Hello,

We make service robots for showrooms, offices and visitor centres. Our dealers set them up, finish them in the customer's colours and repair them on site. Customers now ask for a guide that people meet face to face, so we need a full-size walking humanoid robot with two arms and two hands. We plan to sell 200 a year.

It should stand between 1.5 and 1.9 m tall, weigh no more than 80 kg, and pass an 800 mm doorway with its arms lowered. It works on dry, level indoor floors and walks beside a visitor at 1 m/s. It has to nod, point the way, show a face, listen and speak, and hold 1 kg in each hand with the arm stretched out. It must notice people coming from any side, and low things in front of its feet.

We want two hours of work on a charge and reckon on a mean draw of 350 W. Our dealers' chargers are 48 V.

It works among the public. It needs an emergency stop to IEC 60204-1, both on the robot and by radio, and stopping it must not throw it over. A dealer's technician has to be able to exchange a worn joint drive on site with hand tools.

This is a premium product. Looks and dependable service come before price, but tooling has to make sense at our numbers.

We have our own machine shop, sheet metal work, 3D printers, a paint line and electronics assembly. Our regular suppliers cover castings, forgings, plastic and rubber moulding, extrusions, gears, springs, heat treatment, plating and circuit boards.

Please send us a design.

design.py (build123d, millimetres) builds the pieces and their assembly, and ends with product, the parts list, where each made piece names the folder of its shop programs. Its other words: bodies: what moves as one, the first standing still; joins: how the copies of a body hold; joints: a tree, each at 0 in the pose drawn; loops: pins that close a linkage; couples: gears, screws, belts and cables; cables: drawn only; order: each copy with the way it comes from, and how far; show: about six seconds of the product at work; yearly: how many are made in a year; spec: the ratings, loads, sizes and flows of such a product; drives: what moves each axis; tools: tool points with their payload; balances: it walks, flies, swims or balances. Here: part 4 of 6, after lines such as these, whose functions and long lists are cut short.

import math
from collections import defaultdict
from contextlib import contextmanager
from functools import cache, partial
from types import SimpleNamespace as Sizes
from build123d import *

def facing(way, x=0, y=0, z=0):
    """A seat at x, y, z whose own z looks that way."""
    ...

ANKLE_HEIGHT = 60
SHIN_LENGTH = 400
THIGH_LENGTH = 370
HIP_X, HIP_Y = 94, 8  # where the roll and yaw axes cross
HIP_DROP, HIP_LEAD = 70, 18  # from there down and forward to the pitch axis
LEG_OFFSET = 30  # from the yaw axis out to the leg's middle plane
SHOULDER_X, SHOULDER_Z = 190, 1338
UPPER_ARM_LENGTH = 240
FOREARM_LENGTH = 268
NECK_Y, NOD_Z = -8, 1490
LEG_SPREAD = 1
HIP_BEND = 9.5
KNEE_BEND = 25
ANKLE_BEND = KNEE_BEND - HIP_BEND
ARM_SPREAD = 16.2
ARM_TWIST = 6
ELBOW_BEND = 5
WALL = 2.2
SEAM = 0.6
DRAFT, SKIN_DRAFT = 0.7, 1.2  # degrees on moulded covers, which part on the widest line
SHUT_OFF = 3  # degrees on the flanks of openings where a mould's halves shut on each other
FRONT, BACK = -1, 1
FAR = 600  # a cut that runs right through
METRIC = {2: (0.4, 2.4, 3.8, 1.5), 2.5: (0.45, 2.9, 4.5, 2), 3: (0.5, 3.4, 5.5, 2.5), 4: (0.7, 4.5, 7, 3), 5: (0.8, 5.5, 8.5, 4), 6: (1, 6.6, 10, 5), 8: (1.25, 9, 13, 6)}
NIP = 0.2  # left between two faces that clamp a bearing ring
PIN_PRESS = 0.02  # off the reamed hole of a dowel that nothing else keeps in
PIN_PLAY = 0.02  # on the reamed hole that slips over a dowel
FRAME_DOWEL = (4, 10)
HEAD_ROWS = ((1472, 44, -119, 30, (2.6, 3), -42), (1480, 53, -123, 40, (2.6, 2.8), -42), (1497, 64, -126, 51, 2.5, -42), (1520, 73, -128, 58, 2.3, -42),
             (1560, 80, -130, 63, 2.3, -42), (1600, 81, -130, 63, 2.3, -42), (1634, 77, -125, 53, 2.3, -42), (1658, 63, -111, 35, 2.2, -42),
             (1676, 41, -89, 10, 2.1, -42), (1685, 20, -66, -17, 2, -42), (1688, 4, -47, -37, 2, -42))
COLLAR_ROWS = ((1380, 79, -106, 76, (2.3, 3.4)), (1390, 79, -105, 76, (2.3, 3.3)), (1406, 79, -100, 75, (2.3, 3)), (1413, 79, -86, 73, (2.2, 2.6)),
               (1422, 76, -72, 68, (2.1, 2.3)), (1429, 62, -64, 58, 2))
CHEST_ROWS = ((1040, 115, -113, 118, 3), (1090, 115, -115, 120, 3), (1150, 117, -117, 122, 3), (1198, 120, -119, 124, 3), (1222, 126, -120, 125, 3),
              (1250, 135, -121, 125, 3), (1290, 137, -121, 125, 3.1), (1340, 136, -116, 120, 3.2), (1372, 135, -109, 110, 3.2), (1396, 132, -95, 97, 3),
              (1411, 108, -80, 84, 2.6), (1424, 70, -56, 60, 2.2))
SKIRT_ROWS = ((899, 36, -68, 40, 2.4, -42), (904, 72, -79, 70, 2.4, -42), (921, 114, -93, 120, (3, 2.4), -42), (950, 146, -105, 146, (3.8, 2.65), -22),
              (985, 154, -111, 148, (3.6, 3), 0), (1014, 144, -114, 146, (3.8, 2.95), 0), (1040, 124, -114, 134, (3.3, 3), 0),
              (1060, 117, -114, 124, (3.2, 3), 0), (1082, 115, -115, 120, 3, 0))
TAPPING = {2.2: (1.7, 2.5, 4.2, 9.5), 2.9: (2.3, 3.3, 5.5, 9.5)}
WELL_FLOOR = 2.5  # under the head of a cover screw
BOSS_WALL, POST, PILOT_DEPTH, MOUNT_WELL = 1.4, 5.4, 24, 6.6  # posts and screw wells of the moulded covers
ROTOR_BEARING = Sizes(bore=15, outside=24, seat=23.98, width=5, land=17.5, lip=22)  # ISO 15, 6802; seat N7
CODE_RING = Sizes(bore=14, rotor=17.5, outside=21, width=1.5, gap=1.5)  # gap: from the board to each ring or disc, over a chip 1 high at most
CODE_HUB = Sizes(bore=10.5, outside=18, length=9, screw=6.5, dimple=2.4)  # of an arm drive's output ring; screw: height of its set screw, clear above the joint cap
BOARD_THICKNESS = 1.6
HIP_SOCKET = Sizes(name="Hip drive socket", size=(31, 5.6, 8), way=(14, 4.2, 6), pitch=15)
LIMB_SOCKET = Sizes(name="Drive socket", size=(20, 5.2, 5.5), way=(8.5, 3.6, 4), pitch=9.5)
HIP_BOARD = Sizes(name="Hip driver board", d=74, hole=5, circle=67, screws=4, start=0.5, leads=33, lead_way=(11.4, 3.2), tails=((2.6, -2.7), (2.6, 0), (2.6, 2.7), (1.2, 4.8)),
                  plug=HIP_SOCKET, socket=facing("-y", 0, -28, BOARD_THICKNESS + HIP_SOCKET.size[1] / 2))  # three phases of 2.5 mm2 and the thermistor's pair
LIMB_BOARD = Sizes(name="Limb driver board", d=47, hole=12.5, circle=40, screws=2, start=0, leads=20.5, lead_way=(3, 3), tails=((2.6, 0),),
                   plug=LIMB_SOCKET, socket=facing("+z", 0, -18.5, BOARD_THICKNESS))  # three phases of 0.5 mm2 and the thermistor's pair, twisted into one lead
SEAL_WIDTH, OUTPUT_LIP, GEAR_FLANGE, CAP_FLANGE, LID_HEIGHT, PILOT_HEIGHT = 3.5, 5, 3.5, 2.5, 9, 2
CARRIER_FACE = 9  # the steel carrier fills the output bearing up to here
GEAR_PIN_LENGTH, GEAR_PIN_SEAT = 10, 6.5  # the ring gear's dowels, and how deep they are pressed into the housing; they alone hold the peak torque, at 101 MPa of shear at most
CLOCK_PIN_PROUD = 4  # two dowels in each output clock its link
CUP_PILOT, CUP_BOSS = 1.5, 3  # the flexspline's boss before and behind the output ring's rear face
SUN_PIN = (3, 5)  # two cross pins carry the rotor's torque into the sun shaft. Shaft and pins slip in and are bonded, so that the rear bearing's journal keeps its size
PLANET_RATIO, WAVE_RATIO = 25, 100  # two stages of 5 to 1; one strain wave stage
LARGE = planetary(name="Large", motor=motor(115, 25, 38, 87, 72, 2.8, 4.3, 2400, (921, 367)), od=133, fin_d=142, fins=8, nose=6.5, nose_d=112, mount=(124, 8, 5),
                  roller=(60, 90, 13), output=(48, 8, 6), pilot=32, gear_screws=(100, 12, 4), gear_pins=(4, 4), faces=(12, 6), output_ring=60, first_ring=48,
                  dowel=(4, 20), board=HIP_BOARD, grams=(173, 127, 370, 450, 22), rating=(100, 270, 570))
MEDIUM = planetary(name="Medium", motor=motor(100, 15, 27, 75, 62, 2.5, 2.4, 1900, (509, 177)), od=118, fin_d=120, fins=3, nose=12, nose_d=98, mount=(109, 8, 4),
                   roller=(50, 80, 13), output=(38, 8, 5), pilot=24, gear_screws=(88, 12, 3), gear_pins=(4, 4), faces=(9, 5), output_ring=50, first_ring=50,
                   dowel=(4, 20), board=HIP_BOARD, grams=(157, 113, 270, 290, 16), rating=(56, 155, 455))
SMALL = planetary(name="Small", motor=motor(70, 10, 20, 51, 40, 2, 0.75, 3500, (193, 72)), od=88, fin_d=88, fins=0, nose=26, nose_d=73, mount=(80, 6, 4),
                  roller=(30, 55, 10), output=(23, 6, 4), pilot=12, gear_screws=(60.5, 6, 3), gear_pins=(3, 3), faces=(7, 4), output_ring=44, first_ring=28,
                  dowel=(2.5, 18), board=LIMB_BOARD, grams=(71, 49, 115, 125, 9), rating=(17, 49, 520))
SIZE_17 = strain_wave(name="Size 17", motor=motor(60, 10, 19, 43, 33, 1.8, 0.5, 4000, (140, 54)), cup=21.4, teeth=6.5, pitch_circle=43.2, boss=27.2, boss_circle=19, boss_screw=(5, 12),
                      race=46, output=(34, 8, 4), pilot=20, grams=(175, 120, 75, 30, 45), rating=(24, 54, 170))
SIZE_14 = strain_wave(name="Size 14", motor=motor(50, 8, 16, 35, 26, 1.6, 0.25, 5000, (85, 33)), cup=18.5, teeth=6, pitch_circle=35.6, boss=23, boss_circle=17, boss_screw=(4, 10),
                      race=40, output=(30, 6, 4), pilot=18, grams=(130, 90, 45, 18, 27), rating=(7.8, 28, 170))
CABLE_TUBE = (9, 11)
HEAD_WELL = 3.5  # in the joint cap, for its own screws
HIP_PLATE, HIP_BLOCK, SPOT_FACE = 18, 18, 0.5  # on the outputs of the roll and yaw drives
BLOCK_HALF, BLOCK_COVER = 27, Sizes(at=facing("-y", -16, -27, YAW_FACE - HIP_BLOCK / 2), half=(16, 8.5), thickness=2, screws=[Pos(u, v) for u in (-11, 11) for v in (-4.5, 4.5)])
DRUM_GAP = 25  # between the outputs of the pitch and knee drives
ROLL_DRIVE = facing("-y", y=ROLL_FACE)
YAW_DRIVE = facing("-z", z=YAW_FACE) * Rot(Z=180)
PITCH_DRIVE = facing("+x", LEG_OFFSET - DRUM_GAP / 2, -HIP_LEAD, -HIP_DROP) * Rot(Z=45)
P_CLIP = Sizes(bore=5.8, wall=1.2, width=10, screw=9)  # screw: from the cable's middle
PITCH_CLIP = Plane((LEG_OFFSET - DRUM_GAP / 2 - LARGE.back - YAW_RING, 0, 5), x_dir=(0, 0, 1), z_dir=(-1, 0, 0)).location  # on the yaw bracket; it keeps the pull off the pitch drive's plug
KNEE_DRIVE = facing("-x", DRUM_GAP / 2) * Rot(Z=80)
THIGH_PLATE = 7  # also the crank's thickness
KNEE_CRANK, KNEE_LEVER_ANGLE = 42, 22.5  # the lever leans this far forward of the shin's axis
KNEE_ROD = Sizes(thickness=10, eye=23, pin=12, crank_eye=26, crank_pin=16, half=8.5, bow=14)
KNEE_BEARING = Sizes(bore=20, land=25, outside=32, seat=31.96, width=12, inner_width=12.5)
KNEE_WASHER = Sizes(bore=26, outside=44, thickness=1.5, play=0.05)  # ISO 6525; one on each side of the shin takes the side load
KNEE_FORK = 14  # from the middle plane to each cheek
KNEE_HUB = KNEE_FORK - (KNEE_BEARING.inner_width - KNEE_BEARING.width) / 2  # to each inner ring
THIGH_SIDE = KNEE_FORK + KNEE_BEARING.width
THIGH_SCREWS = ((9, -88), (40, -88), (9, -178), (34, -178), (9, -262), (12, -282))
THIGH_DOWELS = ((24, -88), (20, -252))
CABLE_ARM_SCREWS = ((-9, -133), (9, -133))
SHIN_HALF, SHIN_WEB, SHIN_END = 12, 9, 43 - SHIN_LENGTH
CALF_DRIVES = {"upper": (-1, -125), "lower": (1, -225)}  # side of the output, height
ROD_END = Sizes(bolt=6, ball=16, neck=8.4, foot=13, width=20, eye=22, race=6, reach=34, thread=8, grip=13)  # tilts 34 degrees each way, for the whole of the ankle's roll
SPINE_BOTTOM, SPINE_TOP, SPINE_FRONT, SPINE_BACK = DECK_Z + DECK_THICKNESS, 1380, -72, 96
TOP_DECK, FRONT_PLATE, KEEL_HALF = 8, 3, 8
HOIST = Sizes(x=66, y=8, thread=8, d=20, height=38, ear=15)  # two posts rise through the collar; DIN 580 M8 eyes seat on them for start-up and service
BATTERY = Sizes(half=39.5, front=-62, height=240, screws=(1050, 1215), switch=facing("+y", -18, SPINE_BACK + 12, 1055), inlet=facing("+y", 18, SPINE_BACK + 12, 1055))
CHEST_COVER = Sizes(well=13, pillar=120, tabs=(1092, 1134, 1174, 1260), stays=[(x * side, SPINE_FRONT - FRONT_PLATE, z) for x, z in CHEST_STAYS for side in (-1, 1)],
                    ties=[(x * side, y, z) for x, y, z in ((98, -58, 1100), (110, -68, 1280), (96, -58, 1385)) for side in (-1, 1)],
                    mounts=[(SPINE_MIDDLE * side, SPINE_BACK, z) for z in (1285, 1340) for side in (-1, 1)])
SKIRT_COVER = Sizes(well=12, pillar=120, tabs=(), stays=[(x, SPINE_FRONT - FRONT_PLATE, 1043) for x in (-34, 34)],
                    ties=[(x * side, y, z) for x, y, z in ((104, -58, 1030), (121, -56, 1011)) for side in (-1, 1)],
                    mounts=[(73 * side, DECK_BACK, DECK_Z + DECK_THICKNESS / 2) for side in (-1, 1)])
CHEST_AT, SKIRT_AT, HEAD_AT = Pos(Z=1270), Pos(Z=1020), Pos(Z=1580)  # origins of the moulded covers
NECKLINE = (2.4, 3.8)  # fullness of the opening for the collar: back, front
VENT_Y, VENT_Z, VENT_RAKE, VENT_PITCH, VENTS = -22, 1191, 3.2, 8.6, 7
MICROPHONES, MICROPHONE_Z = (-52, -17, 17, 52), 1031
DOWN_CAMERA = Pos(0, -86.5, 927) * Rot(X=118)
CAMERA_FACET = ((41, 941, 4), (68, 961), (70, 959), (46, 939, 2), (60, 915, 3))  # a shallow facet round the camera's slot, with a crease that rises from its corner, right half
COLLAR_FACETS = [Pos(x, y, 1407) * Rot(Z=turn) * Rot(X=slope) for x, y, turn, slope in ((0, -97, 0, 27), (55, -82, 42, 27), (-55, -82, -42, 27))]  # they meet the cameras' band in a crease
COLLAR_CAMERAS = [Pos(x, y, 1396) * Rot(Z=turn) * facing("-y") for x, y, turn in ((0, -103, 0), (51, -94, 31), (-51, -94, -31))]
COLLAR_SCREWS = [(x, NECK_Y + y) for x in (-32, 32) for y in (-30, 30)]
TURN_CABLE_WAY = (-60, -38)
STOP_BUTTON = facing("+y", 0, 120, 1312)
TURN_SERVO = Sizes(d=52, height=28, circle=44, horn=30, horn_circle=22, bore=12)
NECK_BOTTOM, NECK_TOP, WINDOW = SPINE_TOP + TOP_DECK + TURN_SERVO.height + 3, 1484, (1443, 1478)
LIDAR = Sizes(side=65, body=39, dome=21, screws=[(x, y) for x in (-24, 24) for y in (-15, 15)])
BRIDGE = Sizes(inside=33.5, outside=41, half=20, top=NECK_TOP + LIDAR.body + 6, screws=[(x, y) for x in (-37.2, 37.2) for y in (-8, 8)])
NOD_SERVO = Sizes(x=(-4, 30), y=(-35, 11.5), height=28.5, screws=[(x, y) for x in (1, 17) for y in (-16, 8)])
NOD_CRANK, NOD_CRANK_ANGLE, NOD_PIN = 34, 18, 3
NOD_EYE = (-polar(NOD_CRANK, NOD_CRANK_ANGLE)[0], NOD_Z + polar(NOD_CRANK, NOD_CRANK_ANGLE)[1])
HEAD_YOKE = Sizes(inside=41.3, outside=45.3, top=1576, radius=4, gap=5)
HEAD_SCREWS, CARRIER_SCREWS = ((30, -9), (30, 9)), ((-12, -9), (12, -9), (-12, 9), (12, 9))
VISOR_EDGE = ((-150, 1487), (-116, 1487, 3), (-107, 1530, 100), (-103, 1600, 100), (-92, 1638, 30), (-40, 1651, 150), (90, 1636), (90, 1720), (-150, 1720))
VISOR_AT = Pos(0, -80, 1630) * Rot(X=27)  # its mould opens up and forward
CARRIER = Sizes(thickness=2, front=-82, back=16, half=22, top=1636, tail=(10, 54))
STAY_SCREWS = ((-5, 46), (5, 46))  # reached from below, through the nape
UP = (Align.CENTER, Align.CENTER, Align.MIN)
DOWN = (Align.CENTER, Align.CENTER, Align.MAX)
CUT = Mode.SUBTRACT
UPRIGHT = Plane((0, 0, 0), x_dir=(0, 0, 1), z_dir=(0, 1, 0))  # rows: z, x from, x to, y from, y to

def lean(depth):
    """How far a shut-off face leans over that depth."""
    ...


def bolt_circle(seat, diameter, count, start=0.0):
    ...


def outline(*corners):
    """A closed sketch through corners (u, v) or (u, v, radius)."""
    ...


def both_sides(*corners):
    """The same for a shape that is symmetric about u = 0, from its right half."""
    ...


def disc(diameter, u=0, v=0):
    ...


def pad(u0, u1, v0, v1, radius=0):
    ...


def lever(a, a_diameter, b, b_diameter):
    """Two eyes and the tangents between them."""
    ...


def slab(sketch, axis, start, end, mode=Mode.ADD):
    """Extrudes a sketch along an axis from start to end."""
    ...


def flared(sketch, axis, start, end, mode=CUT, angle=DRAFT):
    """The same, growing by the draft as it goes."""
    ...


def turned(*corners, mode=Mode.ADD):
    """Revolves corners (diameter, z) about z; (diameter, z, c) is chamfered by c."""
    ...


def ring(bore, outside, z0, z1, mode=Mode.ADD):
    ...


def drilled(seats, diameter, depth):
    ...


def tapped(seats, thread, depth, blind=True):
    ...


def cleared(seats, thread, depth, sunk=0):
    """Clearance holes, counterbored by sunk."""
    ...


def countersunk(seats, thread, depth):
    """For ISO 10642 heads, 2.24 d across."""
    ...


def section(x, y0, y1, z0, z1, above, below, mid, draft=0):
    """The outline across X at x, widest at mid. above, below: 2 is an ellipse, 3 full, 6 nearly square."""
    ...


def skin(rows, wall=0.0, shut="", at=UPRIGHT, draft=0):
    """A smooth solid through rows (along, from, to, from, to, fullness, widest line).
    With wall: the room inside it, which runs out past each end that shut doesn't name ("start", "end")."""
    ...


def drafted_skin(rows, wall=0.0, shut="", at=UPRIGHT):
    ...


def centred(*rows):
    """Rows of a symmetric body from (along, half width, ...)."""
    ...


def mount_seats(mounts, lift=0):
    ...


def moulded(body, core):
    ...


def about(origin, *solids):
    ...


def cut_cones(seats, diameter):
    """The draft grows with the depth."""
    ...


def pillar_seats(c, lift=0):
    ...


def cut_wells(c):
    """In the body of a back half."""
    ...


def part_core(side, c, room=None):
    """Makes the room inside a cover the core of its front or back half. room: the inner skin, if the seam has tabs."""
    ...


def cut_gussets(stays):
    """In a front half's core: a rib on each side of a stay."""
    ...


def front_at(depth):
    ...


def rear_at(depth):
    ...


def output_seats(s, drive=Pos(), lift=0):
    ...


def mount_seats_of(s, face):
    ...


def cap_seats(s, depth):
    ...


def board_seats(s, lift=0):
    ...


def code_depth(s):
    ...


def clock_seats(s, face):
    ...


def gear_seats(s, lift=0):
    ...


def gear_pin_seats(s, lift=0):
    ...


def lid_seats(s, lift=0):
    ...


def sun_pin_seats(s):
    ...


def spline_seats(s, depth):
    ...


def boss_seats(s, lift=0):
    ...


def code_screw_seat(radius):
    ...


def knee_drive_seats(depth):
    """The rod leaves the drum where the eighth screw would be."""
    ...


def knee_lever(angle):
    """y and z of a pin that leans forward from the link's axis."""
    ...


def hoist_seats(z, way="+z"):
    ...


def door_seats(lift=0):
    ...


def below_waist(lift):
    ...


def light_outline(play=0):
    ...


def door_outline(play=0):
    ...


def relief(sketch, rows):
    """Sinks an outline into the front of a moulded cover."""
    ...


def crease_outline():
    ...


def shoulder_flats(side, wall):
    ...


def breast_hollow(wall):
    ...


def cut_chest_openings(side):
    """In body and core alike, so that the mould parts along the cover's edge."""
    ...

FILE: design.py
def chest_form(side):
    rows, (z, half, front, back, _) = centred(*CHEST_ROWS), COLLAR_ROWS[0]
    with BuildPart() as body:
        add(drafted_skin(rows))
        shoulder_flats(side, 0)
        cut_chest_openings(side)
        if side == FRONT:
            flared(light_outline(0.05), "y", -88, -130)
            relief(crease_outline(), rows)
            breast_hollow(0)
            with BuildPart(mode=CUT):
                for k in range(VENTS):
                    v, y = VENT_Z + k * VENT_PITCH, VENT_Y - k * VENT_RAKE
                    slab(lever((y - 13, v + 1.5), 3.6, (y + 13, v - 1.5), 3.6), "x", -FAR, FAR)
        else:
            flared(door_outline(SEAM), "y", 100, 160)
            cut_cones([STOP_BUTTON], 33)
            drilled([STOP_BUTTON], 16.2, 5)  # IEC 60947-5-1, 16 mm
            cut_wells(CHEST_COVER)
    with BuildPart() as core:
        add(room := drafted_skin(rows, WALL))
        shoulder_flats(side, WALL)
        if side == FRONT:
            breast_hollow(WALL)
        slab(disc(SIZE_17.od + 2, -side, SHOULDER_Z), "x", -FAR, FAR)
        extrude(Face(UPRIGHT * section(z - 0.3, -half - 4 * SEAM, half + 4 * SEAM, front - SEAM, back + SEAM, *NECKLINE, 0, SHUT_OFF)), amount=60, dir=(0, 0, 1))
        slab(both_sides((0, z + 58), (130, z + 58 - lean(130)), (130, z + 70)), "x", -FAR, FAR, CUT)
        cut_chest_openings(side)
        cut_cones([STOP_BUTTON * Pos(Z=-3)], 37.4)
        part_core(side, CHEST_COVER, room)
        if side == FRONT:
            cut_gussets(CHEST_COVER.stays)
    return about(CHEST_AT, body.part, core.part)


def make_chest_cover(side):
    return moulded(*chest_form(side))


def make_battery_door():
    face = SPINE_BACK + 12
    with BuildPart() as door:
        slab(door_outline(), "y", face + 8, face + 34)
        fillet(door.edges().group_by(Axis.Y)[-1], 6)
        slab(door_outline(-WALL - 0.6), "y", face, face + 34 - WALL - 0.6, CUT)
        with Locations(*door_seats()):
            Cylinder(5, 32, align=UP)
        with Locations(BATTERY.switch * Pos(Z=1), BATTERY.inlet * Pos(Z=1)):
            Cylinder(13, 31, align=UP)
        drilled([BATTERY.switch * Pos(Z=34), BATTERY.inlet * Pos(Z=34)], 22, 34)  # a finger reaches the pack's power switch, and the charger's plug its inlet
        cleared(door_seats(34), 3, 34, sunk=34 - WELL_FLOOR)
        for z in range(1125, 1210, 10):  # the cooling air leaves here
            slab(lever((-32, z), 4, (32, z), 4), "y", face, FAR, CUT)
    return door.part


def make_light_strip():
    """The diffuser; a strip of LEDs lies on its flat back."""
    with BuildPart() as strip:
        slab(light_outline(), "y", -FAR, -60)
        add(drafted_skin(centred(*CHEST_ROWS)), mode=Mode.INTERSECT)
        slab(both_sides((120, 0), (120, -76), (96, -98, 60), (62, -110)), "z", 1200, 1400, CUT)
    return strip.part


def camera_window(height):
    return lever((-37, DOWN_CAMERA.position.Z), height, (37, DOWN_CAMERA.position.Z), height)


def skirt_floor(wall):
    z = SKIRT_ROWS[0][0] + wall
    slab(outline((-100, z + 1.6), (-45, z + 0.4), (-45, z - 9), (-100, z - 9)), "x", -FAR, FAR, CUT)


def skirt_form(side):
    rows, waist = centred(*SKIRT_ROWS), pad(-190, 190, 900, 1200) - below_waist(-SEAM / 2)
    with BuildPart() as body:
        add(drafted_skin(rows))
        if side == FRONT:
            relief(both_sides(*CAMERA_FACET), rows)
            flared(camera_window(12), "y", -70, -120)
            drilled([facing("+y", x, -100, MICROPHONE_Z) for x in MICROPHONES], 3, 30)
            skirt_floor(0)
        else:
            flared(door_outline(SEAM), "y", 100, 160)
            cut_wells(SKIRT_COVER)
    with BuildPart() as core:
        add(drafted_skin(rows, WALL, "start"))
        skirt_floor(WALL)
        with BuildPart(mode=CUT):  # rim for the camera
            flared(camera_window(12 + 2 * BOSS_WALL), "y", -70, -120, Mode.ADD, 2 * DRAFT)
            drilled([DOWN_CAMERA], 200, 50)
        for z in (MICROPHONE_Z - 4.5, MICROPHONE_Z + 4.5):  # ribs for the microphones
            flared(pad(-56, 56, z - BOSS_WALL / 2, z + BOSS_WALL / 2), "y", -104, -120)
        flared(waist, "y", -side, side * 200, Mode.ADD, -SHUT_OFF)
        slab(outline((-54, 800), (-57, 975, 30), (-25, 995, 30), (0, 998), (60, 998 - lean(60), 40), (95, 961, 20), (200, 961 - lean(105)), (200, 800)), "x", -FAR, FAR)  # arch over the hip drives
        part_core(side, SKIRT_COVER)
    return about(SKIRT_AT, body.part, core.part)


def make_skirt(side):
    return moulded(*skirt_form(side))


def make_collar():
    rows, deck = centred(*COLLAR_ROWS), SPINE_TOP + TOP_DECK
    with BuildPart() as collar:
        with BuildPart(mode=Mode.PRIVATE) as room:
            add(skin(rows, WALL, "end"))
            drilled([seat * Pos(Z=40 - WALL) for seat in COLLAR_FACETS], 260, 40)
            slab(pad(-FAR, FAR, -FAR, FAR), "z", deck - 40, deck + WELL_FLOOR, CUT)
            drilled([seat * Pos(Z=10) for seat in COLLAR_CAMERAS], 19, 22)
            drilled(hoist_seats(deck + 50), HOIST.d + 5, 50)
        add(skin(rows))
        drilled([seat * Pos(Z=40) for seat in COLLAR_FACETS], 260, 40)
        add(room.part, mode=CUT)
        slab(pad(-56, 56, -78, FAR) + pad(-FAR, FAR, HOIST.y - HOIST.ear - 2, HOIST.y + HOIST.ear + 2), "z", deck - 40, deck, CUT)
        drilled(hoist_seats(deck + 50), HOIST.d + 1, 50)
        slab(disc(110, 0, NECK_Y), "z", NECK_BOTTOM - 4, FAR + deck, CUT)
        drilled([Pos(0, NECK_Y, deck + 5)], TURN_SERVO.d + 6, 10)
        cleared([Pos(x, y, deck + WELL_FLOOR) for x, y in COLLAR_SCREWS], 3, WELL_FLOOR)
        drilled([seat * Pos(Z=10) for seat in COLLAR_CAMERAS], 15.1, 26)
        drilled([Pos(*TURN_CABLE_WAY, deck + 8), *(Pos((seat * Pos(Z=-25)).position) for seat in COLLAR_CAMERAS)], 9, 20)  # for the leads
    return collar.part


# ======== Neck and head
def horn_seats(z):
    return bolt_circle(Pos(Z=z), TURN_SERVO.horn_circle, 4, 0.5)


def make_turn_servo():
    s, bottom = TURN_SERVO, SPINE_TOP + TOP_DECK
    with BuildPart() as case:
        turned((s.bore, bottom), (s.d, bottom), (s.d, bottom + s.height, 1), (s.horn + 0.2, bottom + s.height), (s.horn + 0.2, NECK_BOTTOM - 10.1), (s.bore, NECK_BOTTOM - 10.1))
        cleared(bolt_circle(Pos(Z=bottom + s.height), s.circle, 4), 3, s.height, sunk=4)
    return case.part


def make_turn_servo_horn():
    with BuildPart() as horn:
        ring(TURN_SERVO.bore, TURN_SERVO.horn, NECK_BOTTOM - 10, NECK_BOTTOM)
        drilled(horn_seats(NECK_BOTTOM), 3, 7)
    return horn.part


def make_neck_frame():
    """Four posts round the lidar's dome."""
    with BuildPart() as frame:
        turned((TURN_SERVO.bore, NECK_BOTTOM), (106, NECK_BOTTOM), (106, 1430), (86, 1444), (82, 1452), (82, NECK_TOP),
               (56, NECK_TOP), (56, NECK_BOTTOM + 6), (TURN_SERVO.bore, NECK_BOTTOM + 6))
        for axis in "xy":
            slab(pad(-20, 20, WINDOW[0], WINDOW[1] - 0.5, 5.5), axis, -FAR, FAR, CUT)
        cleared(horn_seats(NECK_BOTTOM + 6), 3, 6)
        tapped([Pos(x, y, NECK_TOP) for x, y in BRIDGE.screws], 3, 6.5, blind=False)
    return frame.part


def make_lidar():
    half = LIDAR.side / 2
    with BuildPart() as lidar:
        with Locations((0, 0, NECK_TOP)):
            Sphere(LIDAR.dome)
        slab(pad(-half, half, -half, half, 6), "z", NECK_TOP + 0.5, NECK_TOP + LIDAR.body)
        drilled([Pos(x, y, NECK_TOP + LIDAR.body) for x, y in LIDAR.screws], 3, 6)
    return lidar.part


def make_lidar_bridge():
    b = BRIDGE
    with BuildPart() as bridge:
        slab(pad(-b.outside, b.outside, NECK_TOP, b.top) - pad(-b.inside, b.inside, 0, NECK_TOP + LIDAR.body), "y", -b.half, b.half)
        cleared([Pos(x, y, b.top) for x, y in b.screws], 3, b.top - NECK_TOP)
        countersunk([Pos(x, y, b.top) for x, y in LIDAR.screws], 3, 6)
        tapped([Pos(x, y, b.top) for x, y in NOD_SERVO.screws], 2.5, 6, blind=False)
        slab(disc(5 - PIN_PRESS, 0, NOD_Z), "x", -FAR, FAR, CUT)
    return bridge.part


def nod_horn(lift=0):
    return facing("+x", NOD_SERVO.x[1] + 2 + lift, 0, BRIDGE.top + NOD_SERVO.height / 2) * Rot(Z=-NOD_CRANK_ANGLE)


def make_nod_servo():
    s = NOD_SERVO
    with BuildPart() as case:
        slab(pad(*s.y, BRIDGE.top, BRIDGE.top + s.height, 2), "x", *s.x)
        drilled([nod_horn()], 20.7, 8.1)
        cleared([Pos(x, y, BRIDGE.top + s.height) for x, y in s.screws], 2.5, s.height, sunk=3.5)
    return case.part


def make_nod_servo_horn():
    with BuildPart() as horn:
        Cylinder(10.25, 8, align=DOWN)
        drilled(bolt_circle(Pos(), 14, 4, 0.5), 2.5, 6)
    return horn.part


def make_nod_crank():
    with BuildPart() as crank:
        slab(lever((0, 0), 22, (0, -NOD_CRANK), 9), "z", 0, 3)
        cleared(bolt_circle(Pos(Z=3), 14, 4, 0.5), 2.5, 3)
        drilled([Pos(0, -NOD_CRANK, 3)], NOD_PIN - 0.01, 3)
    return crank.part


def make_nod_link():
    length = BRIDGE.top + NOD_SERVO.height / 2 - NOD_Z
    with BuildPart() as link:
        slab(lever((0, 0), 9, (length, 0), 9), "z", 0, 5)
        drilled([Pos(x, 0, 5) for x in (0, length)], NOD_PIN + 0.1, 5)
    return link.part


def yoke_cheek():
    top, (y, z) = HEAD_YOKE.top, NOD_EYE
    cheek = outline((16, top), (-16, top), (-16, top - 14), (y - 8, z + 8, 6), (y - 4, z - 5, 4), (5, NOD_Z - 7.5, 5), (16, top - 14))
    return cheek - lever((-12, NOD_Z + 22), 20, (-3, top - 30), 16) - disc(5.2, 0, NOD_Z)


@cache
def make_head_yoke():
    """One of two bent cheeks, which the display carrier joins."""
    y = HEAD_YOKE
    sheet = y.outside - y.inside
    with BuildPart() as yoke:
        slab(both_sides((y.outside, y.top, y.radius + sheet), (y.outside, 0)) - both_sides((y.inside, y.top - sheet, y.radius), (y.inside, 0)), "y", -FAR, FAR)
        slab(yoke_cheek(), "x", -FAR, FAR, Mode.INTERSECT)
        slab(pad(-FAR, FAR, 0, 3 * FAR), "x", -FAR, y.gap, CUT)
        slab(disc(NOD_PIN - 0.01, *NOD_EYE), "x", 0, FAR, CUT)
        tapped([Pos(u, v, y.top) for u, v in HEAD_SCREWS + CARRIER_SCREWS if u > 0], 3, sheet, blind=False)
    return yoke.part


def make_display_carrier():
    c, z = CARRIER, HEAD_YOKE.top
    with BuildPart() as carrier:
        slab(outline((c.back, z), (c.front, z, 2 * c.thickness), (c.front, c.top), (c.front + c.thickness, c.top), (c.front + c.thickness, z + c.thickness, c.thickness), (c.back, z + c.thickness)), "x", -c.half, c.half)
        slab(pad(-c.tail[0], c.tail[0], 0, c.tail[1], 3), "z", z, z + c.thickness)
        cleared([Pos(x, y, z + c.thickness) for x, y in CARRIER_SCREWS + STAY_SCREWS], 3, c.thickness)
    return carrier.part


def make_visor_stay():
    """Bonded into the visor's crown; two screws in its foot draw the visor down on the shells."""
    half, back, foot = CARRIER.tail[0], NECK_Y + CARRIER.tail[1], HEAD_YOKE.top + CARRIER.thickness
    with BuildPart() as stay:
        slab(outline((back - 16, foot), (back, foot), (back, 1600, 60), (34, 1700), (-20, 1700), (-20, 1675), (18, 1655, 30), (back - 12, 1612, 30)), "x", -half, half)
        add(skin(centred(*HEAD_ROWS), WALL, "start end"), mode=Mode.INTERSECT)
        drilled([facing("-z", x, NECK_Y + y, foot) for x, y in STAY_SCREWS], TAPPING[2.9][0], 10)
    return stay.part


def head_form():
    rows, top = centred(*HEAD_ROWS), HEAD_YOKE.top
    chin = rows[0][0]
    with BuildPart() as body:
        add(skin(rows))
        flared(outline(*VISOR_EDGE), "x", 0, 100)
        slab(outline((-100, chin - 5), (-10, chin), (100, chin + 2), (100, chin - 5)), "y", -FAR, FAR, CUT)
    with BuildPart() as core:
        add(skin(rows, WALL, "start end"))
        slab(outline((-100, chin), (-10, chin + WALL), (100, chin + WALL + 2), (100, chin)), "y", -FAR, FAR, CUT)
        with BuildPart():  # the neck's opening
            slab(both_sides((0, NECK_Y - 57), (48, NECK_Y - 57 + lean(48), 22), (48, 90)), "z", 1400, 1600)
            flared(outline((-FAR, 1400), (-FAR, 1492), (10, 1492), (90, 1523), (90, 1400)), "x", -1, 60, Mode.INTERSECT, -SHUT_OFF)
        slab(pad(-FAR, FAR, 0, 3 * FAR), "x", -FAR, SEAM / 2)
        flared(pad(NECK_Y - 20, NECK_Y + 20, top + 0.15, top + 2.9), "x", 25, 100)  # shelf that lies on the yoke
        fillet(core.edges(Select.NEW).filter_by(GeomType.BSPLINE), WALL / 2)
    return about(HEAD_AT, body.part, core.part)


@cache
def make_head_shell():
    blank = moulded(*head_form())
    with BuildPart() as half:
        add(blank)
        cleared([HEAD_AT.inverse() * Pos(x, NECK_Y + y, HEAD_YOKE.top + 4) for x, y in HEAD_SCREWS], 3, 5)
    return half.part


def visor_form():
    rows, (_, chin), (_, nape) = centred(*HEAD_ROWS), VISOR_EDGE[0], VISOR_EDGE[-3]
    zone = outline((-300, chin), *VISOR_EDGE[1:-2], (300, nape), (300, nape + 300), (-300, nape + 300))
    with BuildPart() as core:
        slab(pad(-290, 290, chin - 150, nape + 290), "x", -140, 140)
        for way in (-1, 1):
            flared(zone, "x", 0, way * 150)
        add(skin(rows, WALL, "start end"))
    return about(VISOR_AT, skin(rows), core.part)


def make_visor():
    return moulded(*visor_form())


# ======== The links' frames in the standing pose, as they are on the left; the right side's are mirrored
def flipped(place):
    """The mirror image of a place in x = 0."""
    plane = Plane(place)
    o, x, z = plane.origin, plane.x_dir, plane.z_dir
    return Plane((-o.X, o.Y, o.Z), x_dir=(x.X, -x.Y, -x.Z), z_dir=(-z.X, z.Y, z.Z)).location


TO_THIGH = Pos(LEG_OFFSET, -HIP_LEAD, -HIP_DROP) * Rot(X=-HIP_BEND)
TO_SHIN = Pos(0, 0, -THIGH_LENGTH) * Rot(X=KNEE_BEND)
TO_ANKLE = Pos(0, 0, -SHIN_LENGTH) * Rot(X=-ANKLE_BEND)
HIP_Z = ANKLE_HEIGHT - (Rot(Y=-LEG_SPREAD) * TO_THIGH * TO_SHIN * TO_ANKLE).position.Z
HIP = Pos(HIP_X, HIP_Y, HIP_Z) * Rot(Y=-LEG_SPREAD)
THIGH = HIP * TO_THIGH
SHIN = THIGH * TO_SHIN
ANKLE = SHIN * TO_ANKLE
FOOT = ANKLE * Rot(Y=LEG_SPREAD) * Pos(0, 0, -ANKLE_HEIGHT)
SHOULDER = Pos(SHOULDER_X, 0, SHOULDER_Z)
UPPER_ARM = SHOULDER * Rot(Y=-ARM_SPREAD)
ELBOW = UPPER_ARM * Pos(0, 0, -UPPER_ARM_LENGTH) * Rot(Z=ARM_TWIST)
FOREARM = ELBOW * Rot(X=-ELBOW_BEND)
HAND = FOREARM * Pos(0, 0, -FOREARM_LENGTH)


# ======== Bill of pieces, and the fitter who records where each copy goes and when
PIECES, PLACES, BODIES = {}, defaultdict(list), defaultdict(list, trunk=[])
JOINS, JOINTS, LOOPS, COUPLES, DRIVES, CABLES, TOOLS, ORDER = [], [], [], [], [], [], [], []
BENCHES = [ORDER]
STRONG, LIGHT, STEEL, NYLON, BLEND = "aluminium 7075-T6", "aluminium 6061-T6", "alloy steel 42CrMo4", "PA12", "PC-ABS"  # the steel is bought quenched and tempered (+QT), 750 MPa yield
WHITE, DARK, BLACK, ANODISED = "#dcdce4 paint", "#2a2440 paint", "#17171c plastic", "#1b1b20 anodised"
SCREWS = {"Cap": "ISO4762 M", "Flush": "ISO10642 M", "Button": "ISO7380 M", "Set": "ISO4026 M", "Tapping": "TAPPING "}


def made(material, finish, *names, **more):
    for name in names:
        PIECES[name] = {"folder": name.lower().replace(" ", "_"), "material": material, "finish": finish, **more}


def handed(*names):
    return [f"{side} {name}" for name in names for side in ("Left", "Right")]


def bought(name, what, material, finish, grams, *threads):
    PIECES[name] = {"bought": what, "material": material, "finish": finish, "grams": grams, **({"threads": sum(threads, [])} if threads else {})}


def female(seats, thread, depth):
    return [{"male": False, "d": thread, "pitch": METRIC[thread][0], "from": list(s.position), "to": list((s * Pos(Z=-depth)).position)} for s in seats]


def join(how, first, *others):
    JOINS.extend([first, other, how] for other in others)


class Fitter:
    """Takes places as they are on the left side; the right side's fitter mirrors them. A way is a seat whose z looks where the piece comes from."""

    def __init__(self, side=""):
        self.side = side

    def place(self, place):
        return flipped(place) if self.side == "right" else place

    def name(self, name):
        return f"{self.side} {name}" if self.side and name != "trunk" else name

    def point(self, place):
        return [round(v, 10) for v in self.place(place).position]

    def way(self, seat):
        return [round(v, 14) for v in Plane(self.place(seat)).z_dir]

    def put(self, piece, body, place, swap=Rot()):
        """swap turns a piece that serves both sides over for the right one."""
        piece = piece if piece in PIECES else f"{self.side.capitalize()} {piece}"
        PLACES[piece].append(self.place(place) * (swap if self.side == "right" else Rot()))
        BODIES[self.name(body)].append(copy := f"{piece}-{len(PLACES[piece])}")
        return copy

    def step(self, copies, way=None, travel=60):
        way_in = {} if not BENCHES[-1] else {"path": travel} if isinstance(travel, list) else {"from": self.way(way), "travel": travel}
        BENCHES[-1].append({"put": list(copies), **way_in})

    def fit(self, piece, body, place, way="+z", travel=60, swap=Rot()):
        copy = self.put(piece, body, place, swap)
        self.step([copy], place * facing(way) if isinstance(way, str) else way, travel)
        return copy

    def screws(self, kind, thread, length, body, seats, travel=None):
        piece = f"{kind} screw {thread}x{length}"
        PIECES[piece] = {"bought": f"{SCREWS[kind]}{thread}x{length}"}
        self.step([self.put(piece, body, seat) for seat in seats], seats[0], travel or length + 4)

    def pin(self, diameter, length, body, seat, *holders, by="press", travel=None):
        """A dowel from the seat along its z, pushed in from that side."""
        piece = f"Dowel pin {diameter}x{length}"
        PIECES[piece] = {"bought": f"ISO2338 {diameter}x{length}"}
        join(by, copy := self.fit(piece, body, seat, "+z", travel or length + 10), *holders)
        return copy

    def dowels(self, body, seats, holder):
        for seat in seats:
            self.pin(*FRAME_DOWEL, body, seat * Pos(Z=-FRAME_DOWEL[1] / 2), holder)

    @contextmanager
    def group(self, name, way, travel=80):
        BENCHES.append([])
        yield
        steps = BENCHES.pop()
        BENCHES[-1].append({"group": self.name(name), "steps": steps})
        self.step(["@" + self.name(name)], way, travel)

    def joint(self, name, on, moves, seat, span=None, kind="hinge"):
        sense = -1 if self.side == "right" and kind == "hinge" else 1
        JOINTS.append({"name": self.name(name), "type": kind, "on": self.name(on), "moves": self.name(moves), "at": self.point(seat),
                       "axis": [sense * v for v in self.way(seat)], **({"range": span} if span else {})})

    def loop(self, first, second, seat, **more):
        LOOPS.append({"between": [self.name(first), self.name(second)], "at": self.point(seat), "axis": self.way(seat), **more})

    def drive(self, joint, by, rating, shared=None):
        DRIVES.append({"joint": self.name(joint), "by": list(by), **dict(zip(("rated", "peak", "speed"), rating)), **({"with": self.name(shared)} if shared else {})})

    def cable(self, diameter, *runs):
        """runs: a body, its frame, and the corners of the way on it, which are rounded. From one run to the next the cable hangs free."""
        through = []
        for body, frame, *corners in runs:
            corners = [Vector(c) for c in corners]
            legs = [b - a for a, b in zip(corners, corners[1:])]
            shares = [0, *(math.tan(math.radians(a.get_angle(b) / 2)) for a, b in zip(legs, legs[1:])), 0]
            stations = [(corners[0], legs[0])]
            for k in range(1, len(legs)):
                reach = shares[k] * min(6 * diameter, *(legs[i].length / (shares[i] + shares[i + 1]) for i in (k - 1, k))) if shares[k] else 0
                into, out = legs[k - 1].normalized(), legs[k].normalized()
                crown = [(corners[k] + (out - into) * reach / (2 + (out + into).length), into + out)] if shares[k] > 0.4 else []
                stations += [(corners[k] - into * reach, into), *crown, (corners[k] + out * reach, out)]
            stations.append((corners[-1], legs[-1]))
            for k, (point, way) in enumerate(stations):
                if not k or (point - stations[k - 1][0]).length > 0.3:
                    seat = frame * Plane(point, z_dir=way).location
                    through.append([self.name(body), self.point(seat), self.way(seat)])
        CABLES.append({"d": diameter, "finish": "black rubber", "through": through})

    def covers(self, name, body, frame, ties, mounts, thread=2.9):
        self.fit(f"{name} back cover", body, frame, "+y", 140)
        self.screws("Cap", 3, 8, body, [frame * s for s in mount_seats(mounts, WELL_FLOOR)])
        self.fit(f"{name} front cover", body, frame, "-y", 140)
        self.screws("Tapping", thread, TAPPING[thread][3], body, [frame * s for s in ties])

    def pillars(self, body, frame, c):
        piece, seats = f"Cover pillar {c.pillar}", [frame * s for s in mount_seats(c.ties)]
        bought(piece, f"hexagon spacer 5.5 x {c.pillar}, self-tapping stud 2.9 and female M3", "aluminium", "aluminium", round(0.07 * c.pillar, 1),
               [{"male": True, "d": 2.9, "pitch": -1.1, "from": [0, 0, 0], "to": [0, 0, -8]}], female([Pos(Z=c.pillar)], 3, 8))
        self.step([self.put(piece, body, seat) for seat in seats], seats[0], 12)

    def leg_covers(self, link, frame, c):
        self.fit(f"{link} back cover", link, frame, "+y", 140)
        self.screws("Cap", 3, 8, link, [frame * s for s in mount_seats(c.mounts, WELL_FLOOR)])
        with self.group(f"{link} front cover", frame * facing("-y"), 140):
            self.fit(f"{link} front cover", link, frame)
            self.pillars(link, frame, c)
        self.screws("Cap", 3, 8, link, [frame * s for s in pillar_seats(c, WELL_FLOOR)])


FIT, LEFT, RIGHT = Fitter(), Fitter("left"), Fitter("right")


# ======== Building a drive on the bench
bought("Rotor bearing inner ring", "BEARING 6802", "bearing steel", "steel", 3)
bought("Rotor bearing outer ring", "BEARING 6802", "bearing steel", "steel", 4.4)
bought("Rotor code ring", "magnetic encoder ring 14 x 17.5 x 1.5, N42SH, 16 poles on its face", "neodymium", "dark grey", 1)
bought("Output code ring", "magnetic encoder ring 21 x 1.5, N42SH, two poles, on an aluminium hub with M3 set screw thread, bore 10.5, absolute", "aluminium", "dark grey", 6,
       female([code_screw_seat(CODE_HUB.outside / 2)], 3, 4))
bought("Code disc", "magnetic encoder disc 21 x 1.5, N42SH, two poles, on an aluminium hub for a 3.5 shaft with flat, absolute", "aluminium", "dark grey", 3.7)
bought(HIP_SOCKET.name, "keyed twin connector, XT30 2+2, 48 V 30 A and CAN", "PA6", "#d8b020 plastic", 5)
bought(LIMB_SOCKET.name, "keyed twin connector, 48 V 20 A and CAN, for slim plugs 8.5 x 3.6 with latching crimp contacts", "PA6", "#d8b020 plastic", 3)  # a plug passes the cable tube
bought("Wave washer", "wave spring washer for a 24 mm bearing seat, 0.15 thick, free height 1.2, 30 N at 0.5", "spring steel", "steel", 0.1)
PIECES["Wave washer"]["flexible"] = True
made("FR4", "green", HIP_BOARD.name, LIMB_BOARD.name)
for s in (LARGE, MEDIUM, SMALL, SIZE_17, SIZE_14):
    bought(f"{s.name} stator", s.motor.name, "laminated silicon steel", "copper", s.motor.grams[0])
    bought(f"{s.name} magnet ring", s.motor.name, "steel ring with neodymium magnets", "nickel", s.motor.grams[1])
for s in (LARGE, MEDIUM, SMALL):
    made(STRONG, ANODISED, *(f"{s.name} {piece}" for piece in ("drive housing", "output flange", "end cap", "drive lid")))
    made(STRONG, "aluminium", f"{s.name} rotor hub")
    made("stainless steel 303", "stainless steel", f"{s.name} code stem")  # from ground bar, h6
    rollers = "crossed roller bearing {} x {} x {}, split outer ring".format(*s.roller)
    gears = f"planetary reducer set, two stages, {PLANET_RATIO} to 1, {s.rating[1]} N m peak"
    bought(f"{s.name} roller outer ring", rollers, "bearing steel", "ground steel", s.grams[0])
    bought(f"{s.name} roller inner ring", rollers, "bearing steel", "ground steel", s.grams[1])
    bought(f"{s.name} ring gear", gears, "alloy steel", "grey steel", s.grams[2])
    bought(f"{s.name} planet carrier", gears, "alloy steel", "bright steel", s.grams[3], female(output_seats(s, lift=-CARRIER_FACE), s.output[2], s.thread_depth))
    bought(f"{s.name} sun shaft", gears, "alloy steel", "bright steel", s.grams[4])
    bought(f"{s.name} lip seal", f"shaft seal {s.roller[0] + 8} x {s.roller[0] + 18} x {SEAL_WIDTH}", "rubber NBR", "black rubber", round(s.roller[0] / 8))  # made to order
for s in (SIZE_17, SIZE_14):
    made(LIGHT, ANODISED, f"{s.name} joint housing", f"{s.name} joint cap")
    made(STRONG, "aluminium", f"{s.name} rotor shaft", f"{s.name} cable tube")
    rollers = f"bolted crossed roller bearing {CABLE_TUBE[1]} x {s.od} x {s.shoulder}, sealed"
    gears = f"strain wave reducer, hollow cup component set, {s.name.lower()}, {WAVE_RATIO} to 1, {s.rating[0]} N m"
    bought(f"{s.name} output outer ring", rollers, "bearing steel", "blackened steel", s.grams[0])
    bought(f"{s.name} output inner ring", rollers, "bearing steel", "ground steel", s.grams[1], female(output_seats(s), 4, 8), female(boss_seats(s, -CUP_PILOT), s.boss_screw[0], 8.5))
    bought(f"{s.name} cup screw", "socket screw with small head M{}x{}, 12.9".format(*s.boss_screw), "alloy steel", "blackened steel", round(math.prod(s.boss_screw) / 25, 1),
           [{"male": True, "d": s.boss_screw[0], "pitch": METRIC[s.boss_screw[0]][0], "from": [0, 0, 0], "to": [0, 0, -s.boss_screw[1]]}])
    bought(f"{s.name} circular spline", gears, "cast iron", "grey steel", s.grams[2])
    bought(f"{s.name} flexspline", gears, "alloy steel", "bright steel", s.grams[3])
    bought(f"{s.name} wave generator", gears, "bearing steel", "bright steel", s.grams[4])


def fit_bearing(name, place, way, fixed, moving, turn=Rot()):
    rings = FIT.put(f"{name} outer ring", fixed, place), FIT.put(f"{name} inner ring", moving, place * turn)
    FIT.step(rings, place * facing(way))
    return rings


def fit_electronics(s, name, at, fixed, rotor, shaft):
    join("glue", FIT.fit("Rotor code ring", rotor, at * rear_at(s.code_seat)), shaft)
    seat = at * rear_at(s.board_seat)
    with FIT.group(f"{name} driver", seat):
        board = FIT.fit(s.board.name, fixed, seat)
        join("solder", FIT.fit(s.board.plug.name, fixed, seat * s.board.socket, seat), board)
    FIT.screws("Cap", 2.5, 6, fixed, [at * hole for hole in board_seats(s, BOARD_THICKNESS)])


def fit_clock_pins(s, flange, output, holder):
    return [FIT.pin(*s.dowel, output, seat, holder) for seat in clock_seats(s, flange * front_at(s.dowel[1] - CLOCK_PIN_PROUD))]


def fit_wave_washer(s, at, fixed):
    FIT.fit("Wave washer", fixed, at * rear_at(s.bearings[1] + ROTOR_BEARING.width))

def build_planetary(s, name, at, fixed, output, rotor, turn):
    def fit(piece, body, place=Pos(), way="-z"):
        return FIT.fit(f"{s.name} {piece}", body, at * place, way, 90)

    rear = at * rear_at(0)
    housing = fit("drive housing", fixed)
    dowels = [FIT.pin(s.gear_pins[1], GEAR_PIN_LENGTH, fixed, at * seat, housing) for seat in gear_pin_seats(s, -NIP - GEAR_PIN_SEAT)]
    with FIT.group(f"{name} output", rear):
        carrier = fit("planet carrier", output, turn)
        fit_bearing(f"{s.name} roller", at * front_at(s.shoulder), "+z", fixed, output)
        join("glue", carrier, *fit_clock_pins(s, at * turn, output, fit("output flange", output, turn, "+z")))
    join("press", fit("lip seal", fixed, front_at(OUTPUT_LIP), "+z"), housing)
    join("glue", gear := fit("ring gear", fixed), *dowels)
    FIT.screws("Flush", s.gear_screws[2], 10, fixed, [at * seat for seat in gear_seats(s, GEAR_FLANGE)])
    join("glue", stator := fit("stator", fixed), housing)
    with FIT.group(f"{name} rotor", rear):
        hub = fit("rotor hub", rotor)
        join("glue", sun := fit("sun shaft", rotor, way="+z"), hub)
        for seat in sun_pin_seats(s):
            FIT.pin(*SUN_PIN, rotor, at * seat * Pos(Z=-SUN_PIN[1] - 0.3), hub, by="glue")
        join("glue", magnets := fit("magnet ring", rotor, way="+z"), hub)
        front = fit_bearing("Rotor bearing", at * rear_at(s.bearings[0]), "-z", fixed, rotor)
        back = fit_bearing("Rotor bearing", at * rear_at(s.bearings[1]), "+z", fixed, rotor)
    fit_wave_washer(s, at, fixed)
    fit("end cap", fixed)
    for bearing_ring, seat in zip(front + back[1:], (gear, sun, hub)):
        join("press", bearing_ring, seat)
    FIT.screws("Flush", 3, 8, fixed, [at * seat for seat in cap_seats(s, s.back)])
    join("press", fit("code stem", output), carrier)
    fit_electronics(s, name, at, fixed, rotor, hub)
    FIT.fit("Code disc", output, at * rear_at(code_depth(s)))
    FIT.screws("Cap", 2, 6, output, [at * rear_at(code_depth(s) + CODE_RING.width)])
    fit("drive lid", fixed)
    FIT.screws("Flush", 3, 14, fixed, [at * seat for seat in lid_seats(s, LID_HEIGHT)])
    return (stator, magnets), (sun, carrier), PLANET_RATIO


def build_strain_wave(s, name, at, fixed, output, rotor, turn):
    def fit(piece, body, place=Pos(), way="-z"):
        return FIT.fit(f"{s.name} {piece}", body, at * place, way, 90)

    housing = fit("joint housing", fixed)
    join("glue", stator := fit("stator", fixed), housing)
    with FIT.group(f"{name} rotor", at * rear_at(0)):
        shaft = fit("rotor shaft", rotor)
        join("glue", magnets := fit("magnet ring", rotor, way="+z"), shaft)
        front = fit_bearing("Rotor bearing", at * rear_at(s.bearings[0]), "-z", fixed, rotor)
        back = fit_bearing("Rotor bearing", at * rear_at(s.bearings[1]), "+z", fixed, rotor)
    fit_wave_washer(s, at, fixed)
    fit("joint cap", fixed)
    for bearing_ring, seat in zip(front + back[1:], (housing, shaft, shaft)):
        join("press", bearing_ring, seat)
    FIT.screws("Cap", 3, 16, fixed, [at * seat for seat in cap_seats(s, s.back - HEAD_WELL)])
    fit("circular spline", fixed, way="+z")
    FIT.screws("Cap", 3, 12, fixed, [at * seat for seat in spline_seats(s, s.spline)])
    join("press", generator := fit("wave generator", rotor, way="+z"), shaft)
    fit_electronics(s, name, at, fixed, rotor, shaft)
    with FIT.group(f"{name} output", at, 100):
        inner = fit_bearing(f"{s.name} output", at, "+z", fixed, output, turn)[1]
        join("glue", fit("cable tube", output), inner)
        cup = fit("flexspline", output, turn)
        FIT.step([FIT.put(f"{s.name} cup screw", output, at * turn * seat) for seat in boss_seats(s, CUP_BOSS)], at * rear_at(0), 30)
        fit_clock_pins(s, at * turn, output, inner)
    FIT.screws("Flush", 3, 16, fixed, mount_seats_of(s, at * front_at(1)))
    FIT.fit("Output code ring", output, code := at * rear_at(code_depth(s)))
    FIT.screws("Set", 3, 4, output, [code * code_screw_seat((CODE_HUB.bore - PIN_PLAY) / 2 + 3.8)])
    return (stator, magnets), (generator, cup), -WAVE_RATIO


def fit_drive(f, s, name, seat, fixed, output, span, way, travel=60, driven=True, flange=None):
    """Builds a drive aside and brings it in from its front ("+z") or its rear; the joint turns about the seat's z. flange: how its output stands."""
    f.joint(name, fixed, output, seat, span)
    f.joint(f"{name} rotor", fixed, f"{name} rotor", seat)
    with f.group(f"{name} drive", seat * facing(way), travel):
        build = build_planetary if s in (LARGE, MEDIUM, SMALL) else build_strain_wave
        turn = f.place(seat).inverse() * f.place(flange or seat)
        motor_parts, gears, ratio = build(s, f.name(name), f.place(seat), f.name(fixed), f.name(output), f.name(f"{name} rotor"), turn)
    coil_end, leads = s.stack + s.motor.stack + s.motor.head, s.board.leads
    run = min(coil_end, s.board_seat - 3.4)
    for d, x in s.board.tails:
        start = ((x, s.motor.gap / 2 + 2.5, run), (x, leads, run)) if build is build_planetary else ((x, max(s.motor.gap / 2 + 1, leads), coil_end - 0.6),)
        f.cable(d, (fixed, seat * rear_at(0), *start, (x, leads, s.board_seat + BOARD_THICKNESS)))
    COUPLES.append({"follows": f.name(f"{name} rotor"), "drive": f.name(name), "ratio": ratio, "between": list(gears), "unit": True})
    if driven:
        f.drive(name, motor_parts, s.rating)
    return motor_parts


def plug(s, seat, way, out=0):
    """A point in line with one of the two ways (1, -1) of a drive's socket."""
    return (seat * rear_at(s.board_seat) * s.board.socket * Pos(way * s.board.plug.pitch / 2, 0, s.board.plug.size[2] + out)).position


# ======== Legs
made(STRONG, ANODISED, "Hip roll bracket", *handed("hip yaw bracket", "thigh frame", "thigh plate", "shin frame"), "Ankle fork", "Ankle yoke", "Foot plate")
made(STEEL, "blackened steel", "Knee crank", "Knee rod", "Knee pin", "Knee pin cap", "Ankle cross", "Ankle pitch pin", "Ankle roll pin")
made(STEEL, "nickel", "Ankle crank")
for which in CALF_DRIVES:
    made(STEEL, "nickel", f"{which.capitalize()} ankle rod")
made(BLEND, WHITE, *handed("thigh front cover", "thigh back cover", "shin front cover", "shin back cover"), "Shoe")
made(NYLON, BLACK, "Hip cable arm", "Hip block cover")
made("rubber NR", "black rubber", "Sole")
made(LIGHT, WHITE, "Crank cap")
bought("Cable clip", "P-clip for a 6 mm cable, 10 wide, for M3", "PA6", "black plastic", 1)
PIECES["Lock nut"] = {"bought": "ISO4035 M8"}
bought("Knee bearing outer ring", "drawn cup needle roller bearing HK 2512, 25 x 32 x 12, with inner ring 20 x 25 x 12.5, greased", "bearing steel", "steel", 21)
bought("Knee bearing inner ring", PIECES["Knee bearing outer ring"]["bought"], "bearing steel", "steel", 17)
bought("Knee thrust washer", "thrust washer 26 x 44 x 1.5, PTFE lined", "bronze", "bronze", 11)
bought("Knee rod bush", "wrapped bush 12 x 14 x 10, PTFE lined", "bronze", "bronze", 3)
bought("Knee crank bush", "wrapped bush 16 x 18 x 10, PTFE lined", "bronze", "bronze", 4)
bought("Ankle pitch bush", "flanged composite bush 16 x 18 x 11", "bronze", "bronze", 6)
bought("Ankle roll bush", "flanged composite bush 10 x 12 x 11", "bronze", "bronze", 4)
bought("Rod end", "female rod end M8, bore 6, tilts 34 degrees", "steel", "blackened steel", 28, female([facing("-z", z=-ROD_END.reach)], ROD_END.thread, 15.5))
bought("Rod end ball", "female rod end M8, bore 6, tilts 34 degrees", "bearing steel", "chrome", 13)


def aimed(start, end, bolt):
    """A frame at start whose -z looks at end, and whose y lies as near to the bolt's z as it can."""
    z = (start.position - end.position).normalized()
    return Plane(start.position, x_dir=Plane(bolt).z_dir.cross(z), z_dir=z).location


def fit_hip(f):
    fit_drive(f, MEDIUM, "hip roll", HIP * ROLL_DRIVE, "trunk", "hip", [-37 - LEG_SPREAD, 40 - LEG_SPREAD], "-z")
    f.screws("Cap", 4, 45, "trunk", mount_seats_of(MEDIUM, HIP * ROLL_DRIVE * rear_at(MEDIUM.back)))
    f.fit("Hip roll bracket", "hip", HIP, "-y")
    f.screws("Cap", 5, 35, "hip", output_seats(MEDIUM, HIP * ROLL_DRIVE, HIP_PLATE - SPOT_FACE))
    # The drive turns 75 degrees each way. As between the two feet, the controller's collision model keeps the thigh off the pelvis, which it meets at about 33 degrees of toe-out: room for more is not drawn
    fit_drive(f, MEDIUM, "hip yaw", HIP * YAW_DRIVE, "hip", "hip drum", [-75, 75], "-z", 30)
    f.screws("Cap", 4, 45, "hip", mount_seats_of(MEDIUM, HIP * YAW_DRIVE * rear_at(MEDIUM.back)))
    with f.group("yaw bracket", HIP * facing("-z"), 60):
        f.fit("hip yaw bracket", "hip drum", HIP)
        f.fit("Cable clip", "hip drum", HIP * PITCH_CLIP, swap=Rot(Z=180))
        f.screws("Cap", 3, 8, "hip drum", [HIP * PITCH_CLIP * Pos(Z=2 * P_CLIP.wall)])
    f.fit("Hip block cover", "hip drum", HIP * BLOCK_COVER.at)
    f.screws("Cap", 2.5, 6, "hip drum", [HIP * BLOCK_COVER.at * seat * Pos(Z=BLOCK_COVER.thickness) for seat in BLOCK_COVER.screws])
    f.screws("Cap", 5, 35, "hip drum", output_seats(MEDIUM, HIP * YAW_DRIVE, HIP_BLOCK))
    fit_drive(f, LARGE, "hip pitch", HIP * PITCH_DRIVE, "hip drum", "thigh", [HIP_BEND - 110, HIP_BEND + 50], "+z", 100)
    f.screws("Cap", 5, 60, "hip drum", mount_seats_of(LARGE, HIP * PITCH_DRIVE * front_at(LARGE.nose)))


def fit_knee_bearing(f, side, cheek):
    seat = THIGH * facing("+x" if side > 0 else "-x", side * KNEE_FORK, 0, -THIGH_LENGTH)
    rings = f.put("Knee bearing outer ring", "thigh", seat), f.put("Knee bearing inner ring", "shin", seat * Pos(Z=KNEE_HUB - KNEE_FORK))
    f.step(rings, seat * facing("-z"))
    join("press", rings[0], cheek)


def fit_knee(f):
    outward, lean = THIGH * facing("+x"), KNEE_LEVER_ANGLE + KNEE_BEND
    span = [-5 - KNEE_BEND, 140 - KNEE_BEND]
    rod_at = THIGH * Pos(0, *knee_lever(lean))
    with f.group("thigh frame", outward):
        fit_knee_bearing(f, -1, frame := f.fit("thigh frame", "thigh", THIGH))
        for y, z in THIGH_DOWELS:
            f.pin(6, 12, "thigh", THIGH * facing("+x", KNEE_FORK - 7.5, y, z), frame)
    f.screws("Flush", 6, 25, "thigh", output_seats(LARGE, HIP * PITCH_DRIVE, THIGH_PLATE))
    f.fit("Hip cable arm", "thigh", THIGH, "-y", 120, swap=Rot(Z=180))
    f.screws("Cap", 4, 10, "thigh", [THIGH * facing("-x", -THIGH_SIDE - 4, y, z) for y, z in CABLE_ARM_SCREWS])
    with f.group("shin frame", outward):
        shin = f.fit("shin frame", "shin", SHIN)
        with f.group("knee rod", THIGH):
            rod = f.fit("Knee rod", "knee rod", rod_at)
            for bush, z in (("Knee crank bush", 0), ("Knee rod bush", -THIGH_LENGTH)):
                join("press", f.fit(bush, "knee rod", rod_at * facing("+x", -KNEE_ROD.thickness / 2, 0, z)), rod)
        f.pin(KNEE_ROD.pin, 2 * SHIN_HALF, "shin", rod_at * facing("+x", -SHIN_HALF, 0, -THIGH_LENGTH), shin)
        for way in ("+x", "-x"):
            f.fit("Knee thrust washer", "shin", SHIN * facing(way) * Pos(Z=KNEE_FORK - KNEE_WASHER.thickness - KNEE_WASHER.play))
    with f.group("thigh plate", outward):
        fit_knee_bearing(f, 1, f.fit("thigh plate", "thigh", THIGH))
    f.screws("Cap", 5, 14, "thigh", [THIGH * facing("+x", KNEE_FORK + 5, y, z) for y, z in THIGH_SCREWS])
    f.fit("Knee pin", "shin", SHIN * facing("+x"), "-z", 70)
    f.fit("Knee pin cap", "shin", cap := SHIN * facing("+x", KNEE_HUB + KNEE_BEARING.inner_width))
    f.screws("Flush", 6, 16, "shin", [cap * Pos(Z=5)])
    crank = THIGH * Rot(X=lean) * facing("-x", DRUM_GAP / 2) * Rot(Z=-90)
    f.joint("knee", "thigh", "shin", SHIN * facing("+x"), span)
    with f.group("knee drum", outward):
        motor_parts = fit_drive(f, LARGE, "knee crank", THIGH * KNEE_DRIVE, "thigh", "knee crank", [-span[1], -span[0]], "-z", driven=False, flange=crank)
        f.fit("Knee crank", "knee crank", crank)
        f.screws("Flush", 6, 25, "knee crank", output_seats(LARGE, crank, THIGH_PLATE))
    f.screws("Cap", 5, 60, "thigh", [THIGH * seat for seat in knee_drive_seats(LARGE.back)])
    f.joint("knee rod", "knee crank", "knee rod", rod_at * facing("+x"))
    f.loop("knee rod", "shin", rod_at * facing("+x", z=-THIGH_LENGTH))
    f.drive("knee", motor_parts, LARGE.rating)  # toward the range's ends the controller holds the rod to 10 kN, which lowers the peak to 126 N m
